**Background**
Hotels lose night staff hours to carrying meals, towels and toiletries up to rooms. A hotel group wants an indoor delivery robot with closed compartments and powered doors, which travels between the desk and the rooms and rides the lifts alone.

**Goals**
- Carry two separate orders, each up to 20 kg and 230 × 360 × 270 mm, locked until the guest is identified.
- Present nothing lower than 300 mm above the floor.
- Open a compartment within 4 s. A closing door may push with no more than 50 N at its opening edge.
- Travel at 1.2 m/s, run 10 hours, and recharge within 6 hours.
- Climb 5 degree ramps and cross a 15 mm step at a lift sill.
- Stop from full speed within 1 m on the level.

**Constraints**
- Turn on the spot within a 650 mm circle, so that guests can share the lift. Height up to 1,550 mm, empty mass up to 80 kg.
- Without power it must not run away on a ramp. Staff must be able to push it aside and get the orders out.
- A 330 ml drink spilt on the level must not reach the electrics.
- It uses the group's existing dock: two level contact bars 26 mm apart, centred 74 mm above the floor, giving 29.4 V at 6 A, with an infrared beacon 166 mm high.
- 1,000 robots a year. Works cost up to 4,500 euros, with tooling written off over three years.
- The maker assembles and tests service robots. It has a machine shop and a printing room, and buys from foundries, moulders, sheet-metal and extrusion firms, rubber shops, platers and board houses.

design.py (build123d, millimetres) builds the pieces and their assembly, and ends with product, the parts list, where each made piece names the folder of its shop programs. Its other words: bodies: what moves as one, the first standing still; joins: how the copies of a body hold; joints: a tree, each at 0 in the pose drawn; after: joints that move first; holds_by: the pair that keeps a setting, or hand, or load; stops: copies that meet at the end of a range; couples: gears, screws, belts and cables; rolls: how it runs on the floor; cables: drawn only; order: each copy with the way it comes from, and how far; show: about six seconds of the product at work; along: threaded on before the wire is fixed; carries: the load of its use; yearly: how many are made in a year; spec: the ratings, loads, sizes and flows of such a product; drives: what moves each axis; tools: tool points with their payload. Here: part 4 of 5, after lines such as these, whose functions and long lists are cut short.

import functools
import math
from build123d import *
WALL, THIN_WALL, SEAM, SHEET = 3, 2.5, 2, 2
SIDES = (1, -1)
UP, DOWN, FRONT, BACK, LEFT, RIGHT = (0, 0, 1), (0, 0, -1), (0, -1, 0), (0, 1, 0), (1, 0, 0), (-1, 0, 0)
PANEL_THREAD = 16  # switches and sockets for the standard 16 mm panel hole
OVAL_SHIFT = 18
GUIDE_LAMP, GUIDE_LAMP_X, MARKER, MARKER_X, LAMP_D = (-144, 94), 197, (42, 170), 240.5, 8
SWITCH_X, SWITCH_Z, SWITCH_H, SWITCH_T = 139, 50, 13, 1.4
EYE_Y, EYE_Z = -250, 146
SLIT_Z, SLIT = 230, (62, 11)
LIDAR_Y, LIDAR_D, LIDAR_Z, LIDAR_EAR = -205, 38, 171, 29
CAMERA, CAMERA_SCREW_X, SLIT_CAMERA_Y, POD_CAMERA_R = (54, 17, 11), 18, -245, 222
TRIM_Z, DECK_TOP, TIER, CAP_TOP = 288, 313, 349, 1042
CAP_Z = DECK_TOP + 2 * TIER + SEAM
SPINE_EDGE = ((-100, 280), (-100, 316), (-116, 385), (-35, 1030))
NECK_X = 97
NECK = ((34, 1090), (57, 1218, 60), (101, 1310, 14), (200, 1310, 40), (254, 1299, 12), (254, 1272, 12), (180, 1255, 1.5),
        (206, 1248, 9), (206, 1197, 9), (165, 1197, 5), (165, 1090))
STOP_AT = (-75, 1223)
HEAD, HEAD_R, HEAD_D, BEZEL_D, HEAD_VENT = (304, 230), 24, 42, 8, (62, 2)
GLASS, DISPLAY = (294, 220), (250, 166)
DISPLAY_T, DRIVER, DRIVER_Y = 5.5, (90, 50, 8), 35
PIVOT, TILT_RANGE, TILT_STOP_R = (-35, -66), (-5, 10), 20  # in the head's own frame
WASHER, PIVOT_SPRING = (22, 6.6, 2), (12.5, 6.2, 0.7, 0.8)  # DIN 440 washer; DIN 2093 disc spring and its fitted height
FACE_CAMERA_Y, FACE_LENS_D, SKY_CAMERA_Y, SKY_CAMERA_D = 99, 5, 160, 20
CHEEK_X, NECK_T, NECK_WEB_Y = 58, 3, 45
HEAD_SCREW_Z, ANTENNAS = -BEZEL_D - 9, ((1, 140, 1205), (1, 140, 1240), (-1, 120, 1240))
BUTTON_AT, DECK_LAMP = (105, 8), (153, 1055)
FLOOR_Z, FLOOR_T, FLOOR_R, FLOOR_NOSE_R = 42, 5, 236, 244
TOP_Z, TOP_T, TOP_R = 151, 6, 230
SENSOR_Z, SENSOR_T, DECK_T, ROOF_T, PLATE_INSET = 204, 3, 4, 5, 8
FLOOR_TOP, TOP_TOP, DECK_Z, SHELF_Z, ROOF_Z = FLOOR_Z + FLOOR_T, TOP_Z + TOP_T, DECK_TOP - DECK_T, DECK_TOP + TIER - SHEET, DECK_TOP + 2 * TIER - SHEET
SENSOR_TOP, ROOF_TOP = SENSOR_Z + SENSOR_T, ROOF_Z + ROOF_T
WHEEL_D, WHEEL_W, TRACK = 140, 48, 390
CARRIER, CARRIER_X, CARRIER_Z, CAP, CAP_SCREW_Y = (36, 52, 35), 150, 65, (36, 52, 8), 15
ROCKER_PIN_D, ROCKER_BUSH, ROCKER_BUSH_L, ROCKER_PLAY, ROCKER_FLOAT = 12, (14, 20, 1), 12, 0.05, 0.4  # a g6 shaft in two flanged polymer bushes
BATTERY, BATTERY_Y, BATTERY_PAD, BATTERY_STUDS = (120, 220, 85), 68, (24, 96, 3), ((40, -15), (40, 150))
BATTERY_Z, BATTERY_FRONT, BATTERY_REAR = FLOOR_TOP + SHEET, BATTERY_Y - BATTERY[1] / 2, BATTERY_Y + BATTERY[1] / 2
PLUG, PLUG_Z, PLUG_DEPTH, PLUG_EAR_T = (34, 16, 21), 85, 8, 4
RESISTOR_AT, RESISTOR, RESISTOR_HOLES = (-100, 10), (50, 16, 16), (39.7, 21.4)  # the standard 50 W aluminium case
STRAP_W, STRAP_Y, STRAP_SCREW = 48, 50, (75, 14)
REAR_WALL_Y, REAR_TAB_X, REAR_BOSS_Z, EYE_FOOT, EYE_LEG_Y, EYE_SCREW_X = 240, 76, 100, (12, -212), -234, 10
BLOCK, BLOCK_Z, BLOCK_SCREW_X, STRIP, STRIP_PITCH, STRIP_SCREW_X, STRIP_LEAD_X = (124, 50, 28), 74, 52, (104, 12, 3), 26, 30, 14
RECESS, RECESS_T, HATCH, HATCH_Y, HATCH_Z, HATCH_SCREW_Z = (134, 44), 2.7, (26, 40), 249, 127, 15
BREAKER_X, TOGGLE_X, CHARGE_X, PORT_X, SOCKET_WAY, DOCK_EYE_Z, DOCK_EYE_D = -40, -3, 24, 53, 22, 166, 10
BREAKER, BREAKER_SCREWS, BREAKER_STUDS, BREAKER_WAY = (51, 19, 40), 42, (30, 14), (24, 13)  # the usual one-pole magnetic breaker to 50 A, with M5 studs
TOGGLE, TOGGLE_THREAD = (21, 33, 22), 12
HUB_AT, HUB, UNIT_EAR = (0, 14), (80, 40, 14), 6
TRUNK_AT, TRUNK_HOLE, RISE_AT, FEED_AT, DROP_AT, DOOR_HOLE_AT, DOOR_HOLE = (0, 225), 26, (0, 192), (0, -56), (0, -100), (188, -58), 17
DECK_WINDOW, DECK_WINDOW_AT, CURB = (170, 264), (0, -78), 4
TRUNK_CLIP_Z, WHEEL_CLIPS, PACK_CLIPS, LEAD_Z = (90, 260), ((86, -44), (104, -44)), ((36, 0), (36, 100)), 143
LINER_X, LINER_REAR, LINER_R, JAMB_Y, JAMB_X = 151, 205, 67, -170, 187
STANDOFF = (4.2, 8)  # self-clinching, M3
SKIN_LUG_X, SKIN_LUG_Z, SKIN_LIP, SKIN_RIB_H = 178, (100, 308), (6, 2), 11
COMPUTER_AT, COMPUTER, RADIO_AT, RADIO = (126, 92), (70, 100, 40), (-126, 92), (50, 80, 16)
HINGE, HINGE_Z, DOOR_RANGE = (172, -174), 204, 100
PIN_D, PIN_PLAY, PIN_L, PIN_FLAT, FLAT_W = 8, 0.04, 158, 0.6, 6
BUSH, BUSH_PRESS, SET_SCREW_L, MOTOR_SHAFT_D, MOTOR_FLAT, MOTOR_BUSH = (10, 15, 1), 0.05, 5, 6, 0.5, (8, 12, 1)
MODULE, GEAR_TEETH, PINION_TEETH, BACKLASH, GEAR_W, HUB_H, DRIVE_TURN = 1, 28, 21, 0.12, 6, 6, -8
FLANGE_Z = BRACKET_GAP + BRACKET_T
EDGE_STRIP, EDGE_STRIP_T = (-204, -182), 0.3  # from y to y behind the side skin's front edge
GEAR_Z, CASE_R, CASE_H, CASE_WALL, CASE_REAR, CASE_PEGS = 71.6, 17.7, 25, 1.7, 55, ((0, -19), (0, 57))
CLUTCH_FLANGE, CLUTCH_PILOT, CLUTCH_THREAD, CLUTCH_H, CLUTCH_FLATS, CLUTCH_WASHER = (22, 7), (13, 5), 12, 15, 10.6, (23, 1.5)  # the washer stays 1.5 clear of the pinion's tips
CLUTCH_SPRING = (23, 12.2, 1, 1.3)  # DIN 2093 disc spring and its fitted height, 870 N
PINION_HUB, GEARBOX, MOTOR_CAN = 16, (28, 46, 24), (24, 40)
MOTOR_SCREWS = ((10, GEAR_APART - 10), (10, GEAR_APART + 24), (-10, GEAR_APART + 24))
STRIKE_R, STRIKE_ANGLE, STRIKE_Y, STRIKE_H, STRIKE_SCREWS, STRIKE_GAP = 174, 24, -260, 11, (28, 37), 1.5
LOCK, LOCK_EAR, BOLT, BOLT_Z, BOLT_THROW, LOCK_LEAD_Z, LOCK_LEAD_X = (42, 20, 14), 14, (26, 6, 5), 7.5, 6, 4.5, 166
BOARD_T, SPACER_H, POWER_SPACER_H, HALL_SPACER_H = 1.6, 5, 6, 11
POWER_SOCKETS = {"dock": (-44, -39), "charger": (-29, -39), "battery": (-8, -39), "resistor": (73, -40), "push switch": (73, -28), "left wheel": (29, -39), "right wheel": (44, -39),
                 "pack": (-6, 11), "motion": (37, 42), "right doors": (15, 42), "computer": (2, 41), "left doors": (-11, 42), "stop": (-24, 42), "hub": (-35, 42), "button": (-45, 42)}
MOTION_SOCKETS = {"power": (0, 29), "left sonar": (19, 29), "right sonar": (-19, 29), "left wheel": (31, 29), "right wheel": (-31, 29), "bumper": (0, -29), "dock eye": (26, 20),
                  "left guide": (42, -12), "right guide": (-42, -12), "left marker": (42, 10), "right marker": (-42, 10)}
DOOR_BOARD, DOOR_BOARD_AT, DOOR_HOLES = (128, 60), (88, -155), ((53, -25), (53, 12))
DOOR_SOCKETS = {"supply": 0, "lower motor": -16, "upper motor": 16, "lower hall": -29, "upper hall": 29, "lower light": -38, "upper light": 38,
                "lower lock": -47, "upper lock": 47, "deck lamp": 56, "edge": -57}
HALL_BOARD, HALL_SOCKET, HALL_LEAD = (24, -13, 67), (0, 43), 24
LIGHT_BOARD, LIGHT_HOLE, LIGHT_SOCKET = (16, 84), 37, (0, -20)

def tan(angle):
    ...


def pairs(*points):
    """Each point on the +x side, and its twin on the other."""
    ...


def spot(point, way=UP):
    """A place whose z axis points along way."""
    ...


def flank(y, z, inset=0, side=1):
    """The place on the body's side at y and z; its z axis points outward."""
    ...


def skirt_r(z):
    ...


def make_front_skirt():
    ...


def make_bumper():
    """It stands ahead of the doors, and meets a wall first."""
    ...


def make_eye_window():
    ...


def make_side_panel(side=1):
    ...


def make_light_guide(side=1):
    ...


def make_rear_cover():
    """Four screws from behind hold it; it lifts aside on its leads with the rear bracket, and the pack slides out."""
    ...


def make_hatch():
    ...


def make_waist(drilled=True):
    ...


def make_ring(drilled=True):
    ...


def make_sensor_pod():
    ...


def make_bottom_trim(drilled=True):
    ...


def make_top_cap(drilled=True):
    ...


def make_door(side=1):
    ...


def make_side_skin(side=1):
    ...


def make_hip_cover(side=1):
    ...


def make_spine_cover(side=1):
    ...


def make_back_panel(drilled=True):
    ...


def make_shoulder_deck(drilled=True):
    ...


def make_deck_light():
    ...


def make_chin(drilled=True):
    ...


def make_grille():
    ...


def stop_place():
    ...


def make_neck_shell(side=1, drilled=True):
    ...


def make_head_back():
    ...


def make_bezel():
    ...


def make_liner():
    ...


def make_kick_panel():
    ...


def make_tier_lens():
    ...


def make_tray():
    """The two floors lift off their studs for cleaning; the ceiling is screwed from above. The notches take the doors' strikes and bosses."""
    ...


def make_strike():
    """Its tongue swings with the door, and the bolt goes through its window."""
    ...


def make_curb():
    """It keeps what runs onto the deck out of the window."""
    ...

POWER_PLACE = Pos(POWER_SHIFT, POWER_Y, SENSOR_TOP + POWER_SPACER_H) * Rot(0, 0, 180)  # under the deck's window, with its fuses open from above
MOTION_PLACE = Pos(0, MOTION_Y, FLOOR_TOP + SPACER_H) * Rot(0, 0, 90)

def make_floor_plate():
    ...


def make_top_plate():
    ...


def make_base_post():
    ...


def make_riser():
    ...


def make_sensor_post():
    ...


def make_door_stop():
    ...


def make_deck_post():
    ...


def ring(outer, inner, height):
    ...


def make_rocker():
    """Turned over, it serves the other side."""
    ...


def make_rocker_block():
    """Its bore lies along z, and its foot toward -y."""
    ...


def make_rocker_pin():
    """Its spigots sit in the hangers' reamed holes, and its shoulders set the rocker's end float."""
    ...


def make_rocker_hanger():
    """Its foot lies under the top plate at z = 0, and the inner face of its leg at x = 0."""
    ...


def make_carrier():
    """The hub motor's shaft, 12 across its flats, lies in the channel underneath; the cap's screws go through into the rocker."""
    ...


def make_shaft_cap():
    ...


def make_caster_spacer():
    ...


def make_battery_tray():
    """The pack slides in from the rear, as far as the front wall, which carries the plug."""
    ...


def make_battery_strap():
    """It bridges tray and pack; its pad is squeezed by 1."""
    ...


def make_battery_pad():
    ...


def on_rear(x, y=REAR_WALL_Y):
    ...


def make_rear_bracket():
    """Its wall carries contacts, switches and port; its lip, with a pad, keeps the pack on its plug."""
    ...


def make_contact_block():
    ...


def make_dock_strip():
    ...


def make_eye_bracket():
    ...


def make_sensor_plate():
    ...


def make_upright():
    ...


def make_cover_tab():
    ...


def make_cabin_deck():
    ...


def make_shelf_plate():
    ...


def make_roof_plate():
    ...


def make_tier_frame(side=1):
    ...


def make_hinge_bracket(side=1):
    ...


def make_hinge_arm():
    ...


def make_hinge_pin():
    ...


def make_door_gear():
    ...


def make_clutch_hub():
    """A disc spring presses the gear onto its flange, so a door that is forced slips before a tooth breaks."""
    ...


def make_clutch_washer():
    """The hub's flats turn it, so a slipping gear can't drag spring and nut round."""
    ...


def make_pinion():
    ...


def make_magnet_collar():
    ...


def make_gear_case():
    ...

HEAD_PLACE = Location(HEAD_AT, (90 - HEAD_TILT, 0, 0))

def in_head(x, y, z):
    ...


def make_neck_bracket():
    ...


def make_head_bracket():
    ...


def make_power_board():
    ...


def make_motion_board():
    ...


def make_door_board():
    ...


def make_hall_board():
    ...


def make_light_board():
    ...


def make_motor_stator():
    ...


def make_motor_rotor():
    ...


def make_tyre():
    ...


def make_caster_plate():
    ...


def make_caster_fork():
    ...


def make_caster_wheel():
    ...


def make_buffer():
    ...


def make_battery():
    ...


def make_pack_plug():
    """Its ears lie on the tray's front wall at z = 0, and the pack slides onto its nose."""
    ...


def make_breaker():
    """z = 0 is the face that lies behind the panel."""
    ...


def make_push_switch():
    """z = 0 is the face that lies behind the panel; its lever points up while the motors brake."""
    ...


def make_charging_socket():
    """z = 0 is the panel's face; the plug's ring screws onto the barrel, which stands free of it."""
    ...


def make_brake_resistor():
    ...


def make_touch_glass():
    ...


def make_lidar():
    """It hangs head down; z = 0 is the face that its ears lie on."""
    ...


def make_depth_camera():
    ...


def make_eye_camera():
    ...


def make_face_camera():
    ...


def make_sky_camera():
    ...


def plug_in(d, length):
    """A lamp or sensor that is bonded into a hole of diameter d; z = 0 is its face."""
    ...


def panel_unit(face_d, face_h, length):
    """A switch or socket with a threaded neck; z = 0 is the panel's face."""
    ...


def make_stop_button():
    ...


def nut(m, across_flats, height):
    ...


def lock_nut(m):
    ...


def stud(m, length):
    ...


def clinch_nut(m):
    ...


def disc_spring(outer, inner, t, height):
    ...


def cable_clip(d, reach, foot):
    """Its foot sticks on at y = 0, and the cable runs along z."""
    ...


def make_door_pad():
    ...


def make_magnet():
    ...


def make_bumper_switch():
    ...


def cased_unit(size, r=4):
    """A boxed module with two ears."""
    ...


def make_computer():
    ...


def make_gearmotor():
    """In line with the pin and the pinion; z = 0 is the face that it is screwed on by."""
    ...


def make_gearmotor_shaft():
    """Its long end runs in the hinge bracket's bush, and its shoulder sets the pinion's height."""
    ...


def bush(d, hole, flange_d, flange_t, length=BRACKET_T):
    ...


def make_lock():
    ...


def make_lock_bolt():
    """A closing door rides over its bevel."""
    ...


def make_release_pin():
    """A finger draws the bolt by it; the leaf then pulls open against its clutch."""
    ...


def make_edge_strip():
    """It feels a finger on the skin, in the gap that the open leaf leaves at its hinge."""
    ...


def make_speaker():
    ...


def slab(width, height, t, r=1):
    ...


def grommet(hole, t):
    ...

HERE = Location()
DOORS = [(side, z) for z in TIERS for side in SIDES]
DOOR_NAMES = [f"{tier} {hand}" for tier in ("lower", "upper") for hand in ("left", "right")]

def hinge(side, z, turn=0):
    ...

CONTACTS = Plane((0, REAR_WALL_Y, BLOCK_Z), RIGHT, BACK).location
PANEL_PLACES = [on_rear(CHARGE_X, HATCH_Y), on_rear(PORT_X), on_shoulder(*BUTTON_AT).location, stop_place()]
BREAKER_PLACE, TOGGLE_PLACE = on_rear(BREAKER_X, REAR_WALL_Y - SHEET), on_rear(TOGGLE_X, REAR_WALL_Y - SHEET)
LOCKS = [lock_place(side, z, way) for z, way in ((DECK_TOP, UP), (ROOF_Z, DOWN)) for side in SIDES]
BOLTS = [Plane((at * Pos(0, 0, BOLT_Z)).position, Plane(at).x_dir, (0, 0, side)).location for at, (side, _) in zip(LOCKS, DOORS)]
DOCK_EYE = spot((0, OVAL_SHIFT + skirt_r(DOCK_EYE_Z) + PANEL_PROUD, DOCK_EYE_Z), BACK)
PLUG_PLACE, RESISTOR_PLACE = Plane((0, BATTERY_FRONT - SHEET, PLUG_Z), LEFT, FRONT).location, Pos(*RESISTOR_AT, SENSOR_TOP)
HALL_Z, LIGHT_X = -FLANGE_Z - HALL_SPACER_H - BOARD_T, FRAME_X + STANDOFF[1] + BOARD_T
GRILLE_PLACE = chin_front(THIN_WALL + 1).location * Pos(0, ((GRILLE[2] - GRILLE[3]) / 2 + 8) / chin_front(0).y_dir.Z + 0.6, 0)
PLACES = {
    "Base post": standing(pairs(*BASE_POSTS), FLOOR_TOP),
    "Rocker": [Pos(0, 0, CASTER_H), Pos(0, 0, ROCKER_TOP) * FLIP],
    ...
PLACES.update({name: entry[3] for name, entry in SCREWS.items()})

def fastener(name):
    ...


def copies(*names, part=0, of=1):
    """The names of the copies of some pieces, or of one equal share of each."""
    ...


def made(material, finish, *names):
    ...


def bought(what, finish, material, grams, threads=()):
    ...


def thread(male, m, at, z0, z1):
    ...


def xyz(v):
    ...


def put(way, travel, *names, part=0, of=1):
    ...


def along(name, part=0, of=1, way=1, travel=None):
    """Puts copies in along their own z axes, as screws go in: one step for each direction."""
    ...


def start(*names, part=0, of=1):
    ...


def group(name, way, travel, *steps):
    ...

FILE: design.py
def tier_steps(k):
    one = {"part": k, "of": 2}
    frames = [group(f"{hand} frame {k + 1}", out, 20, start(f"Tier frame {hand}", **one), *[along(name, 2 * k + n, 4, travel=10) for name in ("Frame nut", "Liner nut")],
                    *[along(name, 2 * k + n, 4, -1, 15) for name in ("Hinge stud", "Standoff")])
              for n, (hand, out) in enumerate((("left", LEFT), ("right", RIGHT)))]
    return [*group(f"tier {k + 1}", UP, 720 - k * TIER, start("Liner", **one), *frames,
                   along("Liner screw", **one), put(BACK, 10, "Trunk clip", **one), along("Tier lens", way=-1, travel=20, **one),
                   along("Light board", way=-1, travel=35, **one), along("Light board screw", **one)),
            *along("Frame screw", k, 3), *put(UP, 360, "Kick panel") * (k == 0), *put(UP, 360, "Tray", part=k, of=3), *along("Door pad", way=-1, travel=15, **one)]


def lock_steps(k):
    return [*[step for n in (2 * k, 2 * k + 1) for step in put((UP, DOWN)[k], 25, "Lock", "Lock bolt", "Release pin", part=n, of=4)], *along("Lock screw", k, 2)]


def hinge_steps(k):
    (side, _), hand, one, tier = DOORS[k], DOOR_NAMES[k].split()[1], {"part": k, "of": 4}, {"part": k // 2, "of": 2}
    return [*group(f"{DOOR_NAMES[k]} hinge", (side, 0, 0), 120, start(f"Hinge bracket {hand}", **tier), along("Hinge bush", way=-1, travel=15, **one),
                   put(UP, 15, "Motor bush", **one), put(FRONT, 40, "Hinge arm", **one), put(UP, 150, "Hinge pin", **one), along("Arm set screw", **one),
                   put((side, 0, 0), 25, "Door stop", **one), along("Door stop screw", **one), put(UP, 25, "Clutch hub", **one), along("Clutch set screw", **one),
                   *[put(UP, 20, name, **one) for name in ("Door gear", "Clutch washer", "Clutch spring", "Clutch nut")], put(UP, 30, "Gear case", **one),
                   group(f"{DOOR_NAMES[k]} door motor", UP, 40, start("Gearmotor", "Gearmotor shaft", **one), put(DOWN, 30, "Pinion", **one), along("Pinion set screw", **one)),
                   along("Gearmotor screw", **one),
                   group(f"{DOOR_NAMES[k]} door collar", DOWN, 15, start("Magnet collar", **one), put(DOWN, 12, "Magnet", **one)), along("Collar set screw", **one),
                   put(DOWN, 15, "Hall board spacer", **one), put(DOWN, 15, "Hall board", **one), along("Hall board screw", **one)),
            *along("Hinge nut", travel=15, **one)]


def leaf_steps(k):
    """The strike pushes the bolt back as the leaf goes on. Its screws are driven with the arm swung open; nothing reaches them on a shut door."""
    hand, one, bolt = DOOR_NAMES[k].split()[1], {"part": k, "of": 4}, Plane(BOLTS[k])
    build, fit = group(f"{DOOR_NAMES[k]} leaf", bolt.y_dir, 60, start(f"Door {hand}", part=k // 2, of=2), put(BACK, 15, "Strike", **one), along("Strike screw", **one))
    return [build, {**fit, "aside": dict.fromkeys(copies("Lock bolt", "Release pin", **one), xyz(bolt.x_dir * -BOLT_THROW))}]


def skin_steps(k):
    """It slides back along the flank, and its lip goes behind the spine's covers."""
    forward = flank(SPINE_EDGE[1][0], 0).x_dir * -(SKIN_LIP[0] + 2)
    name = f"Side skin {('left', 'right')[k]}"
    return [{"group": name.lower(), "steps": [*start(name), *put((-SIDES[k], 0, 0), 40, "Edge strip", part=k, of=2)]},
            {"put": ["@" + name.lower()], "path": [xyz((SIDES[k] * forward.X, forward.Y)), [SIDES[k] * 60, 0, 0]]}]


def hip_steps(k):
    """Its screws go in from above, in the room beside the liner."""
    screws = copies("Hip cover screw", part=k, of=2)
    return [*put((SIDES[k], 0, 0), 220, f"Hip cover {('left', 'right')[k]}"),
            *[{"put": [screw], "path": [[0, 0, 210], out]} for screw, out in zip(screws, ([SIDES[k] * 70, 0, 0], [0, 70, 0]))]]


# ---- Cables

def cable(d, *corners, finish="black rubber", on=None):
    """A run through corners that are rounded to 3.5 diameters; on names the body of each corner that isn't on the frame."""
    points, on = [Vector(c) for c in corners], on or {}
    legs = [b - a for a, b in zip(points, points[1:])]
    ways = [leg.normalized() for leg in legs]
    backs = [0, *[3.5 * d * tan(max(a.get_angle(b), 30) / 2) for a, b in zip(ways, ways[1:])], 0]
    through = [[on.get(0, "frame"), xyz(points[0]), xyz(ways[0])]]
    for k, (leg, way) in enumerate(zip(legs, ways)):
        fit = min(1, (leg.length - 0.5) / (backs[k] + backs[k + 1] or 1))
        if k:
            through.append([on.get(k, "frame"), xyz(points[k] + way * backs[k] * fit), xyz(way)])
        through.append([on.get(k + 1, "frame"), xyz(points[k + 1] - way * backs[k + 1] * fit), xyz(way)])
    return {"d": d, "finish": finish, "through": through}


def out_of(place, socket, height, shift=0):
    """From an upright socket of a board in the base, straight up."""
    foot = (place * Pos(socket[0] + shift, socket[1], BOARD_T)).position
    return [foot, Vector(foot.X, foot.Y, height)]


def power(name, height, shift=0):
    return out_of(POWER_PLACE, POWER_SOCKETS[name], height, shift)


def motion(name, height=85):
    return out_of(MOTION_PLACE, MOTION_SOCKETS[name], height)


def lane(at, angle, r, *heights):
    """A cable's own place in a shared hole."""
    return [Vector(*at, z) + Vector(r, 0).rotate(Axis.Z, angle) for z in heights]


def rise(angle, bottom, top):
    return lane(RISE_AT, angle, 6, bottom, top)


def feed(angle, *heights):
    return lane(FEED_AT, angle, 6.5, *heights)


def trunk(angle, bottom, r=6):
    return lane(TRUNK_AT, angle, r, bottom, ROOF_TOP + 20)


def round_the_board(name, x, z):
    """From the power board's front row along its side, which leaves the fuses free."""
    socket = power(name, z)
    return [*socket, (x, socket[0].Y, z), (x, HUB_AT[1] + HUB[1], z)]


def hub_port(x, way, out=24):
    y, z = HUB_AT[1] + way * HUB[1] / 2, SENSOR_TOP + HUB[2] / 2
    return [(x, y + way * out, z), (x, y, z)]


def computer_port(x, height, out=44):
    y = COMPUTER_AT[1] + COMPUTER[1] / 2
    return [(COMPUTER_AT[0] + x, y + out, ROOF_TOP + height), (COMPUTER_AT[0] + x, y, ROOF_TOP + height)]


def door_port(side, name, out=30):
    x, y, z = side * DOOR_BOARD_AT[0] + DOOR_SOCKETS[name], DOOR_BOARD_AT[1] + DOOR_BOARD[1] / 2 - 1, ROOF_TOP + SPACER_H + BOARD_T + 2
    return [(x, y + out, z), (x, y, z)]


def behind_it(place, *depths):
    return [(place * Pos(0, 0, -depth)).position for depth in depths]


def supply_cables():
    """Those to the rear cover hang in loops behind the pack, so that the cover lifts aside."""
    plug_top, clip_x, red = PLUG_Z + PLUG[1] / 2, PACK_CLIPS[0][0], "red rubber"
    (line, load), stud_z = [BREAKER_X + way * BREAKER_STUDS[0] / 2 for way in SIDES], HATCH_Z - 2.5
    tip, tab = REAR_WALL_Y - SHEET - BREAKER[2] - BREAKER_STUDS[1], (TOGGLE_PLACE * Pos(5.5, -10, -TOGGLE[2] - 4)).position
    cables = [cable(5, (13, -50, plug_top), (13, -50, LEAD_Z), (clip_x, -22, LEAD_Z), (clip_x, tip + 3, LEAD_Z), (clip_x, tip + 3, 56), (line, tip + 3, 56), (line, tip + 3, stud_z), finish=red),
              cable(5, (load, tip + 11, stud_z), (load, tip + 11, 72), *rise(150, 72, 272), *power("battery", 272, 3.6)[::-1], finish=red),
              cable(5, *feed(90, plug_top, 260), *power("battery", 260, -3.6)[::-1]),
              cable(2.5, *lane(FEED_AT, 0, 0, plug_top, 254), *power("pack", 254)[::-1]),
              cable(4, *behind_it(PANEL_PLACES[0], 18, 35), (CHARGE_X, HATCH_Y - 35, 76), *rise(330, 76, 266), *power("charger", 266)[::-1]),
              cable(4, tab, (tab.X, tab.Y, 84), (-42, 222, 84), (-42, 200, 106), *rise(210, 106, 266), *power("push switch", 266)[::-1]),
              cable(5, *round_the_board("motion", -78, 256)[:3], (-78, FEED_AT[1] + 4, 256), *feed(141, 256, 112), *motion("power", 112)[::-1])]
    for way, angle in zip(SIDES, (90, 270)):
        z, loop, tag = BLOCK_Z + way * STRIP_PITCH / 2, 65 + 3 * way, RESISTOR_AT[0] + way * (RESISTOR[0] / 2 + 8)
        cables += [cable(3, (-STRIP_LEAD_X, REAR_WALL_Y + BLOCK[2], z), (-STRIP_LEAD_X, 228, z), (52, 228, loop), (52, 204, loop), *rise(angle, loop, 256 + 3 * way),
                         *power("dock", 256 + 3 * way, 2.5 * way)[::-1], finish=red if way > 0 else "black rubber"),
                   cable(2.5, *power("resistor", 238, -2 * way), (tag, RESISTOR_AT[1], 238), (tag, RESISTOR_AT[1], SENSOR_TOP + RESISTOR[2] / 2))]
    for side, hand, lanes in zip(SIDES, ("left", "right"), ((296, 347), (244, 193))):  # two 2.5 mm2 cores and the signal lead lie side by side in the shaft's bore
        runs = [([*power(f"{hand} wheel", top, 2.5 * way), *feed(angle, top, 130)], WHEEL_CLIPS[0], 1.4, 1.6 * way, finish)
                for way, angle, top, finish in zip(SIDES, lanes, (240 + 4 * side, 244 + 4 * side), (red, "black rubber"))]
        for run, (clip_x, clip_y), y, shift, finish in [*runs, ([*motion(f"{hand} wheel", 100), (side * WHEEL_CLIPS[1][0], -84, 125)], WHEEL_CLIPS[1], -1.4, 0, "black rubber")]:
            x, z = side * (clip_x + shift), WHEEL_D / 2 + shift
            run = [*run, (x, clip_y - 24 - shift, LEAD_Z), (x, clip_y + 20, LEAD_Z), (x, clip_y + 20, 105), (x, y, z), (side * (CARRIER_X + CARRIER[0] / 2), y, z)]
            cables.append(cable(3, *run, finish=finish, on=dict.fromkeys(range(len(run))[-2:], f"{hand} rocker")))
    return cables


def trunk_cables():
    cables = [cable(4, *round_the_board("computer", -84, 297), (-24, 120, 282), (-16, 160, 278), (-20, 226, 278), *trunk(90, 278), *computer_port(-30, 8, 50)),
              cable(4, *hub_port(-10, 1, 30)[::-1], (-10, 100, 245), (24, 190, 245), *trunk(18, 245), *computer_port(-24, 18, 50)),
              cable(4, *round_the_board("stop", 84, 272), (16, 150, 284), (-14, 200, 284), *trunk(162, 284), (-30, 135, 1075), (-30, 145, 1195), (STOP_AT[0], 160, STOP_AT[1]), *behind_it(stop_place(), 30)),
              cable(2, *round_the_board("button", 80, 266), (22, 160, 278), *trunk(0, 278, 0), (28, 130, ROOF_TOP + 5),
                    (28, 24, ROOF_TOP + 5), (BUTTON_AT[0], 24, ROOF_TOP + 20), *behind_it(PANEL_PLACES[2], 30, 20)),
              cable(3, *power("hub", 246), (78, -180, 246), (78, 58, 236), *hub_port(32, 1)),
              cable(3, *behind_it(PANEL_PLACES[1], 20, 34), (PORT_X, REAR_WALL_Y - 34, 84), *rise(30, 84, 232), (20, 170, 232), *hub_port(20, 1))]
    for side, hand, angle in ((1, "left", 306), (-1, "right", 234)):
        cables.append(cable(4, *round_the_board(f"{hand} doors", side * 84, DECK_Z - 19), *trunk(angle, DECK_Z - 19), (side * 15, 130, ROOF_TOP + 5), (side * 15, 25, ROOF_TOP + 5),
                            (side * DOOR_BOARD_AT[0], 5, ROOF_TOP + 6), *door_port(side, "supply", 40)))
    return cables


def sensor_cables():
    eye_y, slit_end, lidar, lying = EYE_LEG_Y - 5, CAMERA[0] / 2, spot((0, LIDAR_Y, SENSOR_Z + 14), (1, -1, 0)), FLOOR_TOP + 3
    cables = [cable(3, (0, eye_y, EYE_Z - 7), (0, eye_y, 120), (24, -150, 116), (24, -80, 112), *feed(39, 112, 236), (8, HUB_AT[1] + HUB[1] / 2 + 24, 236), *hub_port(8, 1)),
              cable(3, *behind_it(lidar, 23, 35), (-80, -180, 218), (-80, -36, 218), *hub_port(-22, -1, 30)),
              cable(3, (slit_end, SLIT_CAMERA_Y + 6, SLIT_Z), (slit_end + 13, SLIT_CAMERA_Y + 6, SLIT_Z), (slit_end + 13, -180, 218), (80, -180, 218), (80, -36, 218), *hub_port(22, -1, 30)),
              cable(2, *motion("bumper", 75), (22, -185, 75), (0, -205, 75), (0, -230, SWITCH_Z + 3), (0, -OVAL_SHIFT - skirt_r(SWITCH_Z + 3), SWITCH_Z + 3)),
              cable(2, *behind_it(DOCK_EYE, 8, 16), (24, 215, 163), (24, 135, 163), (100, 135, 163), (100, 105, 163), (24, 105, 163), (24, -30, 163),
                    (24, -75, 178), (16, -100, 178), *lane(DROP_AT, 0, 0, 178, 112), *motion("dock eye", 100)[::-1])]
    for k, (side, hand) in enumerate(zip(SIDES, ("left", "right"))):
        camera, marker, guide = PLACES["Depth camera"][k + 1], PLACES["Marker lamp"][k], PLACES["Guide lamp"][k]
        cables += [cable(3, *[(camera * Pos(side * x, 0, -z)).position for x, z in ((slit_end, 6), (slit_end + 14, 6), (slit_end + 14, 50))], (side * 88, -125, 226), (side * 88, -24, 224),
                         *hub_port(side * 33, -1, 18)),
                   cable(2.5, *behind_it(PLACES["Sonar"][k], 14, 30), (side * 110, -60, 185), *lane(DROP_AT, 90 - side * 50, 5, 185, 130), *motion(f"{hand} sonar", 95)[::-1]),
                   cable(2, *behind_it(marker, 8, 13), (side * 221, MARKER[0], 163), (side * 150, 20, 163), *lane(DROP_AT, side * 50 - 90, 5, 172, 120), *motion(f"{hand} marker")[::-1]),
                   cable(2, *behind_it(guide, 12, 26), (side * 166, -115, lying), (side * 140, -85, lying), (side * 50, -85, lying), (side * 44, -100 + 20 * side, 72), *motion(f"{hand} guide", 72)[::-1])]
    return cables


def door_cables():
    cables = []
    for k, (side, z) in enumerate(DOORS):
        tier, drive, light = DOOR_NAMES[k].split()[0], hinge(side, z, DRIVE_TURN), PLACES["Light board"][k] * Pos(*LIGHT_SOCKET)
        can, hall = drive * Pos(0, CASE_REAR + MOTOR_CAN[1], FLANGE_Z + CASE_H + GEARBOX[2] / 2), drive * Pos(*HALL_SOCKET, HALL_Z)
        for n, (name, run) in enumerate((("motor", [can.position]), ("hall", behind_it(hall, 0, 18)), ("light", behind_it(light, 0, 16)))):
            column = lane((side * DOOR_HOLE_AT[0], DOOR_HOLE_AT[1]), 120 * n + 60 * (k // 2), 3.6, run[-1].Z, ROOF_TOP + 9 + 3 * n + 8 * (k // 2))
            cables.append(cable(3 if name == "motor" else 2.5, *run, *column, *door_port(side, f"{tier} {name}")))
        lead, way = (LOCKS[k] * Pos(-LOCK[0], 0, LOCK_LEAD_Z)).position, Plane(LOCKS[k]).z_dir.Z
        wing, free = HINGE[1] - (HINGE[0] - LOCK_LEAD_X) * tan(STRIKE_ANGLE) - 4, lead.Z + 12 * way
        cables.append(cable(2, lead, (side * (LOCK_LEAD_X - 9), wing, lead.Z), (side * LOCK_LEAD_X, wing + 4, lead.Z), (side * LOCK_LEAD_X, JAMB_Y + 8, lead.Z),
                            (side * DOOR_HOLE_AT[0], -135, free), *lane((side * DOOR_HOLE_AT[0], DOOR_HOLE_AT[1]), 30 + 180 * (k // 2), 1, free, ROOF_TOP + 6 + 14 * (k // 2)),
                            *door_port(side, f"{tier} lock")))
    for side, lamp in zip(SIDES, PLACES["Deck lamp"]):
        cables.append(cable(2, *behind_it(lamp, 12, 26), (side * 100, 10, ROOF_TOP + 7), (side * 100, -70, ROOF_TOP + 7), *door_port(side, "deck lamp", 22)))
        y, over = sum(EDGE_STRIP) / 2, ROOF_TOP + 18
        cables.append(cable(2, flank(y, CAP_Z - 20, THIN_WALL + 1.3, side).origin, flank(y, ROOF_TOP + 10, PLATE_INSET - 2, side).origin, (side * 158, y, over), (side * 158, -112, over),
                            *door_port(side, "edge", 14)))
    return cables


def neck_cables():
    down = lambda x, y: [(x, y, 1170), (x, y, 1075), (x + 25, 190, 1060)]
    exit_y, driver_z = PIVOT[0], -0.2 - SHEET - DISPLAY_T - DRIVER[2] / 2
    glass_z, driver_y, tail_y = -0.2 - SHEET, DRIVER_Y - DRIVER[1] / 2, -DISPLAY[1] / 2 - 6.5
    flat = lambda x, y, z: cable(0.3, in_head(x, y, z), in_head(x, y, driver_z), in_head(x, driver_y, driver_z), on=dict.fromkeys(range(3), "head"))
    cables = [flat(-25, -15, glass_z - DISPLAY_T), flat(25, tail_y, glass_z),
              cable(4.5, in_head(-2, driver_y, driver_z), in_head(-2, exit_y, driver_z), in_head(-2, exit_y, -95), *down(-2, 125), *computer_port(-30, 26),
                    on={0: "head", 1: "head"}),
              cable(2.5, in_head(3, FACE_CAMERA_Y, -8.5), in_head(3, FACE_CAMERA_Y, -24), in_head(3, exit_y, -24), in_head(3, exit_y, -90), *down(4, 118), *computer_port(-24, 26),
                    on={0: "head", 1: "head", 2: "head"}),
              cable(3, *behind_it(Pos(0, SKY_CAMERA_Y, NECK[2][1]), 20, 45), (10, 140, 1235), *down(10, 140), *computer_port(-30, 18)),
              cable(3, (RADIO_AT[0] - 14, RADIO_AT[1] + RADIO[1] / 2, ROOF_TOP + 8), (RADIO_AT[0] - 14, 184, ROOF_TOP + 8), *computer_port(14, 8, 42))]
    for k, at in enumerate(PLACES["Speaker"]):
        x, y, z = at.position
        cables.append(cable(2.5, (x, y + 20, z), (x, y + 50, z), (x, 170, 1045), *computer_port(14 + 6 * k, 22, 42)))
    for k, (side, y, z) in enumerate(ANTENNAS):
        x, port = side * (CHEEK_X + 7.5), (RADIO_AT[0] + 15 - 10 * k, RADIO_AT[1] + 28)
        crossing = [(x, 157, 1070 + 2 * k), (-85, 157, 1060 + 2 * k)] if side > 0 else []
        cables.append(cable(1.4, (side * (NECK_X - THIN_WALL - 0.8), y, z), (side * 75, y, z), (x, 125 + 4 * k, 1175), (x, 125 + 4 * k, 1085), *crossing,
                            (*port, 1050), (*port, ROOF_TOP + RADIO[2])))
    return cables


if __name__ == "__main__":
    assembly = Compound(children=[
        Pos(0, 0, FLOOR_Z) * make_floor_plate(),  # Floor plate-1
        Pos(0, 0, TOP_Z) * make_top_plate(),  # Top plate-1
        HERE * make_battery_tray(),  # Battery tray-1
        Pos(0, BATTERY_Y, BATTERY_Z) * make_battery(),  # Battery-1
        Pos(0, STRAP_Y, FLOOR_TOP) * make_battery_strap(),  # Battery strap-1
        PLUG_PLACE * make_pack_plug(),  # Pack plug-1
        RESISTOR_PLACE * make_brake_resistor(),  # Brake resistor-1
        POWER_PLACE * make_power_board(),  # Power board-1
        MOTION_PLACE * make_motion_board(),  # Motion board-1
        HERE * make_rear_bracket(),  # Rear bracket-1
        CONTACTS * make_contact_block(),  # Contact block-1
        BREAKER_PLACE * make_breaker(),  # Breaker-1
        TOGGLE_PLACE * make_push_switch(),  # Push switch-1
        on_rear(TOGGLE_X) * nut(TOGGLE_THREAD, 15, 3),  # Push switch nut-1
        PANEL_PLACES[0] * make_charging_socket(),  # Charging socket-1
        PANEL_PLACES[1] * panel_unit(19, 3, 20),  # Service port-1
        HERE * make_eye_bracket(),  # Eye bracket-1
        Plane((0, EYE_LEG_Y, EYE_Z), LEFT, FRONT).location * make_eye_camera(),  # Eye camera-1
        HERE * make_front_skirt(),  # Front skirt-1
        Plane((0, EYE_Y, EYE_Z), LEFT, FRONT).location * make_eye_window(),  # Eye window-1
        HERE * make_bumper(),  # Bumper-1
        HERE * make_bumper_switch(),  # Bumper switch-1
        HERE * make_side_panel(1),  # Side panel left-1
        HERE * make_side_panel(-1),  # Side panel right-1
        HERE * make_light_guide(1),  # Light guide left-1
        HERE * make_light_guide(-1),  # Light guide right-1

        HERE * make_rear_cover(),  # Rear cover-1
        on_rear(PORT_X, HATCH_Y) * make_hatch(),  # Hatch-1
        DOCK_EYE * plug_in(DOCK_EYE_D, 8),  # Dock eye-1
        HERE * make_sensor_plate(),  # Sensor plate-1
        HERE * make_waist(),  # Waist-1
        Pos(0, LIDAR_Y, SENSOR_TOP) * make_lidar(),  # Lidar-1
        Pos(*HUB_AT, SENSOR_TOP) * cased_unit(HUB),  # Sensor hub-1
        HERE * make_ring(),  # Ring-1
        HERE * make_sensor_pod(),  # Sensor pod-1
        Pos(0, 0, DECK_Z) * make_cabin_deck(),  # Cabin deck-1
        Pos(*TRUNK_AT, DECK_Z) * grommet(TRUNK_HOLE, DECK_T),  # Deck grommet-1
        Pos(*DECK_WINDOW_AT, DECK_TOP) * make_curb(),  # Curb-1
        Pos(0, 0, SHELF_Z) * make_shelf_plate(),  # Shelf plate-1
        Pos(*TRUNK_AT, SHELF_Z) * grommet(TRUNK_HOLE, SHEET),  # Shelf grommet-1
        Pos(0, 0, ROOF_Z) * make_roof_plate(),  # Roof plate-1
        Pos(*TRUNK_AT, ROOF_Z) * grommet(TRUNK_HOLE, ROOF_T),  # Roof grommet-1
        Pos(0, 0, DECK_TOP) * make_kick_panel(),  # Kick panel-1
        HERE * make_back_panel(),  # Back panel-1
        HERE * make_hip_cover(1),  # Hip cover left-1
        HERE * make_hip_cover(-1),  # Hip cover right-1
        HERE * make_spine_cover(1),  # Spine cover left-1
        HERE * make_spine_cover(-1),  # Spine cover right-1
        HERE * make_side_skin(1),  # Side skin left-1
        HERE * make_side_skin(-1),  # Side skin right-1
        HERE * make_bottom_trim(),  # Bottom trim-1
        HERE * make_top_cap(),  # Top cap-1
        Pos(*COMPUTER_AT, ROOF_TOP) * make_computer(),  # Computer-1
        Pos(*RADIO_AT, ROOF_TOP) * cased_unit(RADIO),  # Radio-1
        HERE * make_neck_bracket(),  # Neck bracket-1
        HERE * make_shoulder_deck(),  # Shoulder deck-1
        PANEL_PLACES[2] * panel_unit(18, 1.5, 20),  # Power button-1
        HERE * make_chin(),  # Chin-1
        GRILLE_PLACE * make_grille(),  # Grille-1
        HERE * make_neck_shell(1),  # Neck shell left-1
        HERE * make_neck_shell(-1),  # Neck shell right-1
        PANEL_PLACES[3] * panel_unit(20, 2, 30),  # Stop switch-1
        PANEL_PLACES[3] * Pos(0, 0, 2) * make_stop_button(),  # Stop button-1
        Pos(0, SKY_CAMERA_Y, NECK[2][1]) * make_sky_camera(),  # Sky camera-1
        HEAD_PLACE * make_head_back(),  # Head back-1
        HEAD_PLACE * make_head_bracket(),  # Head bracket-1
        HEAD_PLACE * Pos(0, PIVOT[0], THIN_WALL - HEAD_D) * grommet(DOOR_HOLE, NECK_T),  # Head grommet-1
        HEAD_PLACE * make_bezel(),  # Bezel-1
        HEAD_PLACE * Pos(0, 0, -0.2) * make_touch_glass(),  # Touch glass-1
        HEAD_PLACE * Pos(0, 0, -0.2 - SHEET) * slab(DISPLAY[0] + 12, DISPLAY[1] + 12, DISPLAY_T),  # Display-1
        HEAD_PLACE * Pos(0, DRIVER_Y, -0.2 - SHEET - DISPLAY_T) * slab(*DRIVER),  # Display driver-1
        HEAD_PLACE * Pos(0, FACE_CAMERA_Y, -4.5) * make_face_camera(),  # Face camera-1
        *[at * make_base_post() for at in PLACES["Base post"]],  # Base post
        *[at * make_rocker() for at in PLACES["Rocker"]],  # Rocker
        *[at * make_rocker_block() for at in PLACES["Rocker block"]],  # Rocker block
        *[at * bush(ROCKER_PIN_D + ROCKER_PLAY, *ROCKER_BUSH, ROCKER_BUSH_L) for at in PLACES["Rocker bush"]],  # Rocker bush
        *[at * make_rocker_pin() for at in PLACES["Rocker pin"]],  # Rocker pin
        *[at * make_rocker_hanger() for at in PLACES["Rocker hanger"]],  # Rocker hanger
        *[at * make_carrier() for at in PLACES["Carrier"]],  # Carrier
        *[at * make_shaft_cap() for at in PLACES["Shaft cap"]],  # Shaft cap
        *[at * make_motor_stator() for at in PLACES["Motor stator"]],  # Motor stator
        *[at * make_motor_rotor() for at in PLACES["Motor rotor"]],  # Motor rotor
        *[at * make_tyre() for at in PLACES["Tyre"]],  # Tyre
        *[at * make_buffer() for at in PLACES["Buffer"]],  # Buffer
        *[at * make_caster_spacer() for at in PLACES["Caster spacer"]],  # Caster spacer
        *[at * make_caster_plate() for at in PLACES["Caster plate"]],  # Caster plate
        *[at * make_caster_fork() for at in PLACES["Caster fork"]],  # Caster fork
        *[at * make_caster_wheel() for at in PLACES["Caster wheel"]],  # Caster wheel
        *[at * stud(5, 16) for at in PLACES["Battery tray stud"]],  # Battery tray stud
        *[at * lock_nut(5) for at in PLACES["Battery tray nut"]],  # Battery tray nut
        *[at * make_battery_pad() for at in PLACES["Battery pad"]],  # Battery pad
        *[at * make_cover_tab() for at in PLACES["Rear tab"]],  # Rear tab
        *[at * ring(6, 3.2, POWER_SPACER_H) for at in PLACES["Power board spacer"]],  # Power board spacer
        *[at * ring(6, 3.2, SPACER_H) for at in PLACES["Base board spacer"]],  # Base board spacer
        *[at * make_dock_strip() for at in PLACES["Dock strip"]],  # Dock strip
        *[at * nut(PANEL_THREAD, 19, 3) for at in PLACES["Panel nut"]],  # Panel nut
        *[at * make_riser() for at in PLACES["Riser"]],  # Riser
        *[at * make_sensor_post() for at in PLACES["Sensor post"]],  # Sensor post
        *[at * grommet(TRUNK_HOLE, TOP_T) for at in PLACES["Top plate grommet"]],  # Top plate grommet
        *[at * grommet(TRUNK_HOLE, SENSOR_T) for at in PLACES["Sensor grommet"]],  # Sensor grommet
        *[at * grommet(DOOR_HOLE, SHEET) for at in PLACES["Small shelf grommet"]],  # Small shelf grommet
        *[at * grommet(DOOR_HOLE, ROOF_T) for at in PLACES["Small roof grommet"]],  # Small roof grommet
        *[at * cable_clip(6.4, TOP_Z - LEAD_Z, 14) for at in PLACES["Lead clip"]],  # Lead clip
        *[at * cable_clip(17, TRUNK_AT[1] - LINER_REAR - WALL, 25) for at in PLACES["Trunk clip"]],  # Trunk clip
        *[at * plug_in(LAMP_D, 12) for at in PLACES["Guide lamp"]],  # Guide lamp
        *[at * plug_in(LAMP_D, 8) for at in PLACES["Marker lamp"]],  # Marker lamp
        *[at * plug_in(LAMP_D, 12) for at in PLACES["Deck lamp"]],  # Deck lamp
        *[at * make_deck_light() for at in PLACES["Deck light"]],  # Deck light
        *[at * plug_in(10, 14) for at in PLACES["Sonar"]],  # Sonar
        *[at * make_depth_camera() for at in PLACES["Depth camera"]],  # Depth camera
        *[at * make_upright() for at in PLACES["Upright"]],  # Upright
        *[at * make_cover_tab() for at in PLACES["Cover tab"]],  # Cover tab
        *[at * make_tier_frame(1) for at in PLACES["Tier frame left"]],  # Tier frame left
        *[at * make_tier_frame(-1) for at in PLACES["Tier frame right"]],  # Tier frame right
        *[at * make_liner() for at in PLACES["Liner"]],  # Liner
        *[at * make_tray() for at in PLACES["Tray"]],  # Tray
        *[at * make_door_pad() for at in PLACES["Door pad"]],  # Door pad
        *[at * make_tier_lens() for at in PLACES["Tier lens"]],  # Tier lens
        *[at * make_light_board() for at in PLACES["Light board"]],  # Light board
        *[at * ring(STANDOFF[0], 3, STANDOFF[1]) for at in PLACES["Standoff"]],  # Standoff
        *[at * make_door(1) for at in PLACES["Door left"]],  # Door left
        *[at * make_door(-1) for at in PLACES["Door right"]],  # Door right
        *[at * make_hinge_bracket(1) for at in PLACES["Hinge bracket left"]],  # Hinge bracket left
        *[at * make_hinge_bracket(-1) for at in PLACES["Hinge bracket right"]],  # Hinge bracket right
        *[at * clinch_nut(4) for at in PLACES["Frame nut"]],  # Frame nut
        *[at * clinch_nut(3) for at in PLACES["Liner nut"]],  # Liner nut
        *[at * stud(5, 12) for at in PLACES["Tray stud"]],  # Tray stud
        *[at * make_lock() for at in PLACES["Lock"]],  # Lock
        *[at * make_lock_bolt() for at in PLACES["Lock bolt"]],  # Lock bolt
        *[at * make_release_pin() for at in PLACES["Release pin"]],  # Release pin
        *[at * make_edge_strip() for at in PLACES["Edge strip"]],  # Edge strip
        *[at * make_strike() for at in PLACES["Strike"]],  # Strike
        *[at * stud(4, 12) for at in PLACES["Hinge stud"]],  # Hinge stud
        *[at * lock_nut(4) for at in PLACES["Hinge nut"]],  # Hinge nut
        *[at * bush(PIN_D, *BUSH) for at in PLACES["Hinge bush"]],  # Hinge bush
        *[at * bush(MOTOR_SHAFT_D + 0.03, *MOTOR_BUSH) for at in PLACES["Motor bush"]],  # Motor bush
        *[at * make_hinge_arm() for at in PLACES["Hinge arm"]],  # Hinge arm
        *[at * make_hinge_pin() for at in PLACES["Hinge pin"]],  # Hinge pin
        *[at * make_door_stop() for at in PLACES["Door stop"]],  # Door stop
        *[at * make_clutch_washer() for at in PLACES["Clutch washer"]],  # Clutch washer
        *[at * disc_spring(*CLUTCH_SPRING) for at in PLACES["Clutch spring"]],  # Clutch spring
        *[at * nut(CLUTCH_THREAD, 18, 6) for at in PLACES["Clutch nut"]],  # Clutch nut
        *[at * make_clutch_hub() for at in PLACES["Clutch hub"]],  # Clutch hub
        *[at * make_door_gear() for at in PLACES["Door gear"]],  # Door gear
        *[at * make_pinion() for at in PLACES["Pinion"]],  # Pinion
        *[at * make_gearmotor_shaft() for at in PLACES["Gearmotor shaft"]],  # Gearmotor shaft
        *[at * make_gear_case() for at in PLACES["Gear case"]],  # Gear case
        *[at * make_gearmotor() for at in PLACES["Gearmotor"]],  # Gearmotor
        *[at * make_magnet_collar() for at in PLACES["Magnet collar"]],  # Magnet collar
        *[at * make_magnet() for at in PLACES["Magnet"]],  # Magnet
        *[at * make_hall_board() for at in PLACES["Hall board"]],  # Hall board
        *[at * ring(6, 3.2, HALL_SPACER_H) for at in PLACES["Hall board spacer"]],  # Hall board spacer
        *[at * make_door_board() for at in PLACES["Door board"]],  # Door board
        *[at * ring(6, 3.2, SPACER_H) for at in PLACES["Door board spacer"]],  # Door board spacer
        *[at * make_deck_post() for at in PLACES["Deck post"]],  # Deck post
        *[at * make_speaker() for at in PLACES["Speaker"]],  # Speaker
        *[at * slab(36, 12, 0.8) for at in PLACES["Antenna"]],  # Antenna
        *[at * ring(*WASHER) for at in PLACES["Outer friction washer"]],  # Outer friction washer
        *[at * ring(*WASHER) for at in PLACES["Inner friction washer"]],  # Inner friction washer
        *[at * ring(*WASHER) for at in PLACES["Pivot washer"]],  # Pivot washer
        *[at * disc_spring(*PIVOT_SPRING) for at in PLACES["Pivot spring"]],  # Pivot spring
        *[at * lock_nut(6) for at in PLACES["Pivot nut"]],  # Pivot nut
        *[at * clinch_nut(6) for at in PLACES["Tilt stop nut"]],  # Tilt stop nut
        *[at * fastener("Floor screw") for at in PLACES["Floor screw"]],  # Floor screw
        *[at * fastener("Top plate screw") for at in PLACES["Top plate screw"]],  # Top plate screw
        *[at * fastener("Rocker pin screw") for at in PLACES["Rocker pin screw"]],  # Rocker pin screw
        *[at * fastener("Rocker block screw") for at in PLACES["Rocker block screw"]],  # Rocker block screw
        *[at * fastener("Hanger screw") for at in PLACES["Hanger screw"]],  # Hanger screw
        *[at * fastener("Plug screw") for at in PLACES["Plug screw"]],  # Plug screw
        *[at * fastener("Resistor screw") for at in PLACES["Resistor screw"]],  # Resistor screw
        *[at * fastener("Shaft cap screw") for at in PLACES["Shaft cap screw"]],  # Shaft cap screw
        *[at * fastener("Caster screw") for at in PLACES["Caster screw"]],  # Caster screw
        *[at * fastener("Front caster screw") for at in PLACES["Front caster screw"]],  # Front caster screw
        *[at * fastener("Strap screw") for at in PLACES["Strap screw"]],  # Strap screw
        *[at * fastener("Power board screw") for at in PLACES["Power board screw"]],  # Power board screw
        *[at * fastener("Rear tab screw") for at in PLACES["Rear tab screw"]],  # Rear tab screw
        *[at * fastener("Breaker screw") for at in PLACES["Breaker screw"]],  # Breaker screw
        *[at * fastener("Base board screw") for at in PLACES["Base board screw"]],  # Base board screw
        *[at * fastener("Rear bracket screw") for at in PLACES["Rear bracket screw"]],  # Rear bracket screw
        *[at * fastener("Strip screw") for at in PLACES["Strip screw"]],  # Strip screw
        *[at * fastener("Contact block screw") for at in PLACES["Contact block screw"]],  # Contact block screw
        *[at * fastener("Hatch screw") for at in PLACES["Hatch screw"]],  # Hatch screw
        *[at * fastener("Eye bracket screw") for at in PLACES["Eye bracket screw"]],  # Eye bracket screw
        *[at * fastener("Eye camera screw") for at in PLACES["Eye camera screw"]],  # Eye camera screw
        *[at * fastener("Skirt screw") for at in PLACES["Skirt screw"]],  # Skirt screw
        *[at * fastener("Rear cover screw") for at in PLACES["Rear cover screw"]],  # Rear cover screw
        *[at * fastener("Side panel screw") for at in PLACES["Side panel screw"]],  # Side panel screw
        *[at * fastener("Sensor post screw") for at in PLACES["Sensor post screw"]],  # Sensor post screw
        *[at * fastener("Sensor plate screw") for at in PLACES["Sensor plate screw"]],  # Sensor plate screw
        *[at * fastener("Waist screw") for at in PLACES["Waist screw"]],  # Waist screw
        *[at * fastener("Lidar screw") for at in PLACES["Lidar screw"]],  # Lidar screw
        *[at * fastener("Hub screw") for at in PLACES["Hub screw"]],  # Hub screw
        *[at * fastener("Camera screw") for at in PLACES["Camera screw"]],  # Camera screw
        *[at * fastener("Ring screw") for at in PLACES["Ring screw"]],  # Ring screw
        *[at * fastener("Riser screw") for at in PLACES["Riser screw"]],  # Riser screw
        *[at * fastener("Deck screw") for at in PLACES["Deck screw"]],  # Deck screw
        *[at * fastener("Upright screw") for at in PLACES["Upright screw"]],  # Upright screw
        *[at * fastener("Tab screw") for at in PLACES["Tab screw"]],  # Tab screw
        *[at * fastener("Frame screw") for at in PLACES["Frame screw"]],  # Frame screw
        *[at * fastener("Liner screw") for at in PLACES["Liner screw"]],  # Liner screw
        *[at * fastener("Light board screw") for at in PLACES["Light board screw"]],  # Light board screw
        *[at * fastener("Tray screw") for at in PLACES["Tray screw"]],  # Tray screw
        *[at * fastener("Lock screw") for at in PLACES["Lock screw"]],  # Lock screw
        *[at * fastener("Strike screw") for at in PLACES["Strike screw"]],  # Strike screw
        *[at * fastener("Skin screw") for at in PLACES["Skin screw"]],  # Skin screw
        *[at * fastener("Door stop screw") for at in PLACES["Door stop screw"]],  # Door stop screw
        *[at * fastener("Arm set screw") for at in PLACES["Arm set screw"]],  # Arm set screw
        *[at * fastener("Clutch set screw") for at in PLACES["Clutch set screw"]],  # Clutch set screw
        *[at * fastener("Collar set screw") for at in PLACES["Collar set screw"]],  # Collar set screw
        *[at * fastener("Pinion set screw") for at in PLACES["Pinion set screw"]],  # Pinion set screw
        *[at * fastener("Gearmotor screw") for at in PLACES["Gearmotor screw"]],  # Gearmotor screw
        *[at * fastener("Hall board screw") for at in PLACES["Hall board screw"]],  # Hall board screw
        *[at * fastener("Door screw") for at in PLACES["Door screw"]],  # Door screw
        *[at * fastener("Back panel screw") for at in PLACES["Back panel screw"]],  # Back panel screw
        *[at * fastener("Hip cover screw") for at in PLACES["Hip cover screw"]],  # Hip cover screw
        *[at * fastener("Spine cover screw") for at in PLACES["Spine cover screw"]],  # Spine cover screw
        *[at * fastener("Trim screw") for at in PLACES["Trim screw"]],  # Trim screw
        *[at * fastener("Cap screw") for at in PLACES["Cap screw"]],  # Cap screw
        *[at * fastener("Door board screw") for at in PLACES["Door board screw"]],  # Door board screw
        *[at * fastener("Module screw") for at in PLACES["Module screw"]],  # Module screw
        *[at * fastener("Deck post screw") for at in PLACES["Deck post screw"]],  # Deck post screw
        *[at * fastener("Shoulder screw") for at in PLACES["Shoulder screw"]],  # Shoulder screw
        *[at * fastener("Shoulder foot screw") for at in PLACES["Shoulder foot screw"]],  # Shoulder foot screw
        *[at * fastener("Neck foot screw") for at in PLACES["Neck foot screw"]],  # Neck foot screw
        *[at * fastener("Speaker screw") for at in PLACES["Speaker screw"]],  # Speaker screw
        *[at * fastener("Chin screw") for at in PLACES["Chin screw"]],  # Chin screw
        *[at * fastener("Neck shell screw") for at in PLACES["Neck shell screw"]],  # Neck shell screw
        *[at * fastener("Pivot screw") for at in PLACES["Pivot screw"]],  # Pivot screw
        *[at * fastener("Tilt stop screw") for at in PLACES["Tilt stop screw"]],  # Tilt stop screw
        *[at * fastener("Head bracket screw") for at in PLACES["Head bracket screw"]],  # Head bracket screw
        *[at * fastener("Head screw") for at in PLACES["Head screw"]],  # Head screw
    ])

WHITE, GREY, DARK, BLACK, BLUE = "#f0eeec plastic", "#44474c plastic", "#2a2b2e plastic", "#0c0c0e plastic", "#2f8cff plastic"
HANDS, CORNERS = ("left", "right"), ("front left", "rear left", "front right", "rear right")
PANEL_NECK = [thread(True, PANEL_THREAD, (0, 0), 0, -12)]
HUB_MOTOR, CASTER = "hub motor 24 V 150 W with driver, encoder and 140 mm tyre", "swivel caster 75 mm, polyurethane, ball race"
GEARMOTOR, STOP = "worm gear motor 24 V 6 W, 9 rpm, 1.2 N m, with Hall encoder", "emergency stop 16 mm, latching, two closed contacts"
SOLENOID = "solenoid bolt lock 24 V 4 W, 6 mm throw, locked by its spring, with a release pin"

product = {
    "name": "Hotel delivery robot",
    "yearly": 1000,
    "pieces": {
        **made("ABS", WHITE, "Front skirt", "Waist", "Ring", "Door left", "Door right", "Side skin left", "Side skin right", "Hip cover left", "Hip cover right",
               "Spine cover left", "Spine cover right", "Head back", "Kick panel"),
        **made("ABS", GREY, "Side panel left", "Side panel right", "Rear cover", "Hatch"),
        **made("ABS", DARK, "Bottom trim", "Top cap", "Back panel", "Shoulder deck", "Chin", "Neck shell left", "Neck shell right", "Liner", "Tray"),
        **made("PA6-GF30", DARK, "Gear case"),
        **made("ABS", BLACK, "Bezel"),
        **made("ABS V0", BLACK, "Contact block"),
        **made("PC", BLACK, "Sensor pod"),
        **made("acrylic", DARK, "Eye window"),
        **made("acrylic", BLUE, "Light guide left", "Light guide right", "Deck light", "Tier lens"),
        **made("rubber EPDM", "#2a2b2e rubber", "Bumper"),
        **made("rubber NR", "black rubber", "Curb"),
        **made("foam", "dark grey foam", "Battery pad"),
        **made("mild steel S235", "zinc steel", "Floor plate", "Cabin deck", "Shelf plate", "Shaft cap", "Neck bracket", "Rocker", "Rocker hanger"),
        **made("mild steel S235", "blackened steel", "Hinge bracket left", "Hinge bracket right"),
        **made("galvanised steel DX51D", "zinc steel", "Battery tray", "Battery strap", "Rear bracket", "Eye bracket", "Sensor plate", "Cover tab"),
        "Rear tab": made("galvanised steel DX51D", "zinc steel", "Cover tab")["Cover tab"],
        **made("steel DC01", "black paint", "Tier frame left", "Tier frame right", "Grille"),
        **made("aluminium 5052-H32", "aluminium", "Top plate", "Roof plate", "Head bracket"),
        **made("aluminium 6061-T6", "aluminium", "Base post", "Riser", "Sensor post", "Deck post", "Door stop", "Carrier", "Rocker block", "Magnet collar"),
        **made("aluminium 6063-T6", "aluminium", "Caster spacer", "Upright"),
        **made("aluminium 6063-T6", "black paint", "Hinge arm"),
        **made("hardened shaft steel", "steel", "Rocker pin"),
        **made("stainless steel 303", "stainless steel", "Hinge pin"),
        **made("stainless steel 304", "stainless steel", "Clutch washer", "Strike"),
        **made("brass C360", "brass", "Door gear"),
        **made("steel C45", "blackened steel", "Pinion"),
        **made("free-cutting steel 11SMnPb30", "blackened steel", "Clutch hub"),
        **made("brass C260", "nickel", "Dock strip"),
        **made("FR4", "green", "Power board", "Motion board", "Door board", "Hall board", "Light board"),
        "Motor stator": bought(HUB_MOTOR, "steel", "steel", 1750), "Motor rotor": bought(HUB_MOTOR, "blackened steel", "steel", 1100),
        "Tyre": bought(HUB_MOTOR, "black rubber", "rubber", 320),
        "Caster plate": bought(CASTER, "zinc steel", "steel", 125), "Caster fork": bought(CASTER, "zinc steel", "steel", 185),
        "Caster wheel": bought(CASTER, DARK, "polyurethane", 120),
        "Rocker bush": bought("flanged polymer bush 12 x 14 x 13", DARK, "acetal", 1),
        "Buffer": bought("rubber buffer 30 x 35 with an M6 x 6 stud", "black rubber", "rubber", 38, [thread(True, 6, (0, 0), 0, TOP_T)]),
        "Battery": bought("lithium pack 25.2 V 28 Ah with protection board, thermistor, gauge on CAN and blind-mate socket, 60 A", "blue plastic", "plastic", 4400),
        "Pack plug": bought("floating blind-mate battery plug 60 A, 2 + 4 poles", BLACK, "plastic", 30),
        "Brake resistor": bought("brake resistor 3.3 ohm 50 W in an aluminium case", "aluminium", "aluminium", 35),
        "Dock eye": bought("infrared receiver for the dock's beacon 5 V 0.01 W", BLACK, "plastic", 1),
        "Lock": bought(SOLENOID, "zinc steel", "steel", 48), "Lock bolt": bought(SOLENOID, "steel", "steel", 6), "Release pin": bought(SOLENOID, "steel", "steel", 1),
        "Edge strip": bought("capacitive sensing strip 5 V 0.02 W with its controller, self-adhesive", BLACK, "plastic", 7),
        "Breaker": bought("magnetic circuit breaker and main switch 80 V DC 50 A, one pole, with a handle and M5 studs", BLACK, "plastic", 65,
                          [thread(False, 3, at, 0, -6) for at in pairs((BREAKER_SCREWS / 2, 0))]),
        "Push switch": bought("toggle switch 28 V DC 20 A, two poles", "chrome", "plastic", 35, [thread(True, TOGGLE_THREAD, (0, 0), 0, 11)]),
        "Push switch nut": bought("panel nut M12 x 1", "nickel", "brass", 2, [thread(False, TOGGLE_THREAD, (0, 0), 0, 3)]),
        "Charging socket": bought("charging socket GX16, 29.4 V 6 A", "chrome", "zinc", 15, PANEL_NECK),
        "Service port": bought("USB-C panel socket", BLACK, "plastic", 8, PANEL_NECK),
        "Power button": bought("push button 16 mm 12 V", "chrome", "stainless steel", 12, PANEL_NECK),
        "Stop switch": bought(STOP, BLACK, "plastic", 14, PANEL_NECK), "Stop button": bought(STOP, "#c0281e plastic", "plastic", 7),
        "Panel nut": bought("panel nut M16 x 1", "nickel", "brass", 3, [thread(False, PANEL_THREAD, (0, 0), 0, 3)]),
        "Lidar": bought("lidar 5 V 2 W, 25 m, USB", BLACK, "plastic", 110),
        "Depth camera": bought("depth camera 5 V 1.5 W, USB", BLACK, "aluminium", 25, [thread(False, 3, at, -CAMERA[2], 6 - CAMERA[2]) for at in pairs((CAMERA_SCREW_X, 0))]),
        "Eye camera": bought("camera module 5 V 0.6 W, USB", BLACK, "aluminium", 12, [thread(False, 3, at, 0, 6) for at in pairs((EYE_SCREW_X, 0))]),
        "Face camera": bought("face camera module with light sensor 5 V 0.5 W, USB", BLACK, "plastic", 3),
        "Sky camera": bought("infrared marker camera 5 V 1 W, USB", BLACK, "plastic", 18),
        "Sonar": bought("ultrasonic sensor 5 V 0.05 W, 10 mm", WHITE, "plastic", 3),
        "Bumper switch": bought("membrane switch strip 5 V", BLACK, "plastic", 9),
        "Sensor hub": bought("USB hub 5 V 1 W, seven ports", BLACK, "aluminium", 70),
        "Computer": bought("eight-core computer 12 V 15 W with heat sink, fan and microphones", "aluminium", "aluminium", 420),
        "Radio": bought("Wi-Fi, cellular and lift radio module 5 V 2 W", BLACK, "aluminium", 110),
        "Antenna": bought("adhesive antenna", BLACK, "plastic", 1),
        "Speaker": bought("speaker 8 ohm 10 W, 40 mm", BLACK, "steel", 45),
        "Touch glass": bought("touch glass with black border", "#050506 plastic", "glass", 320),
        "Display": bought("LCD module 12 V 5 W", BLACK, "glass", 380),
        "Display driver": bought("display and touch controller 12 V 1 W", "green", "FR4", 35),
        **{name: bought("LED indicator 8 mm, blue, 5 V 0.2 W", BLUE, "plastic", 1) for name in ("Guide lamp", "Marker lamp", "Deck lamp")},
        "Gearmotor": bought(GEARMOTOR, "zinc steel", "zinc", 190, [thread(False, 3, at, 0, 8) for at in pairs(*MOTOR_SCREWS[:2])]),
        "Gearmotor shaft": bought(GEARMOTOR, "steel", "steel", 6),
        "Hinge bush": bought("flanged polymer bush 8 x 10 x 4", DARK, "acetal", 0.3), "Motor bush": bought("flanged polymer bush 6 x 8 x 4", DARK, "acetal", 0.2),
        **{f"{name} board spacer": bought(f"nylon spacer 6 x 3.2 x {h}", WHITE, "PA6", h / 40) for name, h in (("Base", SPACER_H), ("Power", POWER_SPACER_H), ("Door", SPACER_H), ("Hall", HALL_SPACER_H))},
        **{f"{name} grommet": bought(f"rubber grommet for a {hole} mm hole in {t} mm", "black rubber", "rubber", 2) for name, hole, t in (
            ("Top plate", TRUNK_HOLE, TOP_T), ("Sensor", TRUNK_HOLE, SENSOR_T), ("Deck", TRUNK_HOLE, DECK_T), ("Shelf", TRUNK_HOLE, SHEET), ("Roof", TRUNK_HOLE, ROOF_T),
            ("Small shelf", DOOR_HOLE, SHEET), ("Small roof", DOOR_HOLE, ROOF_T), ("Head", DOOR_HOLE, NECK_T))},
        "Lead clip": bought("adhesive cable clip for 6 mm", WHITE, "PA6", 0.8), "Trunk clip": bought("adhesive cable clip for 16 mm", WHITE, "PA6", 2.5),
        "Clutch spring": bought("disc spring DIN 2093, 23 x 12.2 x 1", "blackened steel", "steel", 2.3), "Pivot spring": bought("disc spring DIN 2093 A 12.5", "blackened steel", "steel", 0.5),
        **{f"{name} friction washer": bought("nylon washer DIN 440 M6", WHITE, "PA6", 0.8) for name in ("Outer", "Inner")},
        "Pivot washer": bought("washer DIN 440 M6", "zinc steel", "steel", 5.4),
        "Door pad": {"bought": "FOOT 10x3"}, "Magnet": {"bought": "MAGNET 4x8"}, "Pivot nut": {"bought": "ISO7040 M6"}, "Clutch nut": {"bought": "ISO4035 M12x1"},
        "Hinge stud": {"bought": "STUD M4x12"}, "Hinge nut": {"bought": "ISO10511 M4"}, "Battery tray stud": {"bought": "STUD M5x16"}, "Tray stud": {"bought": "STUD M5x12"},
        "Battery tray nut": {"bought": "ISO7040 M5"},
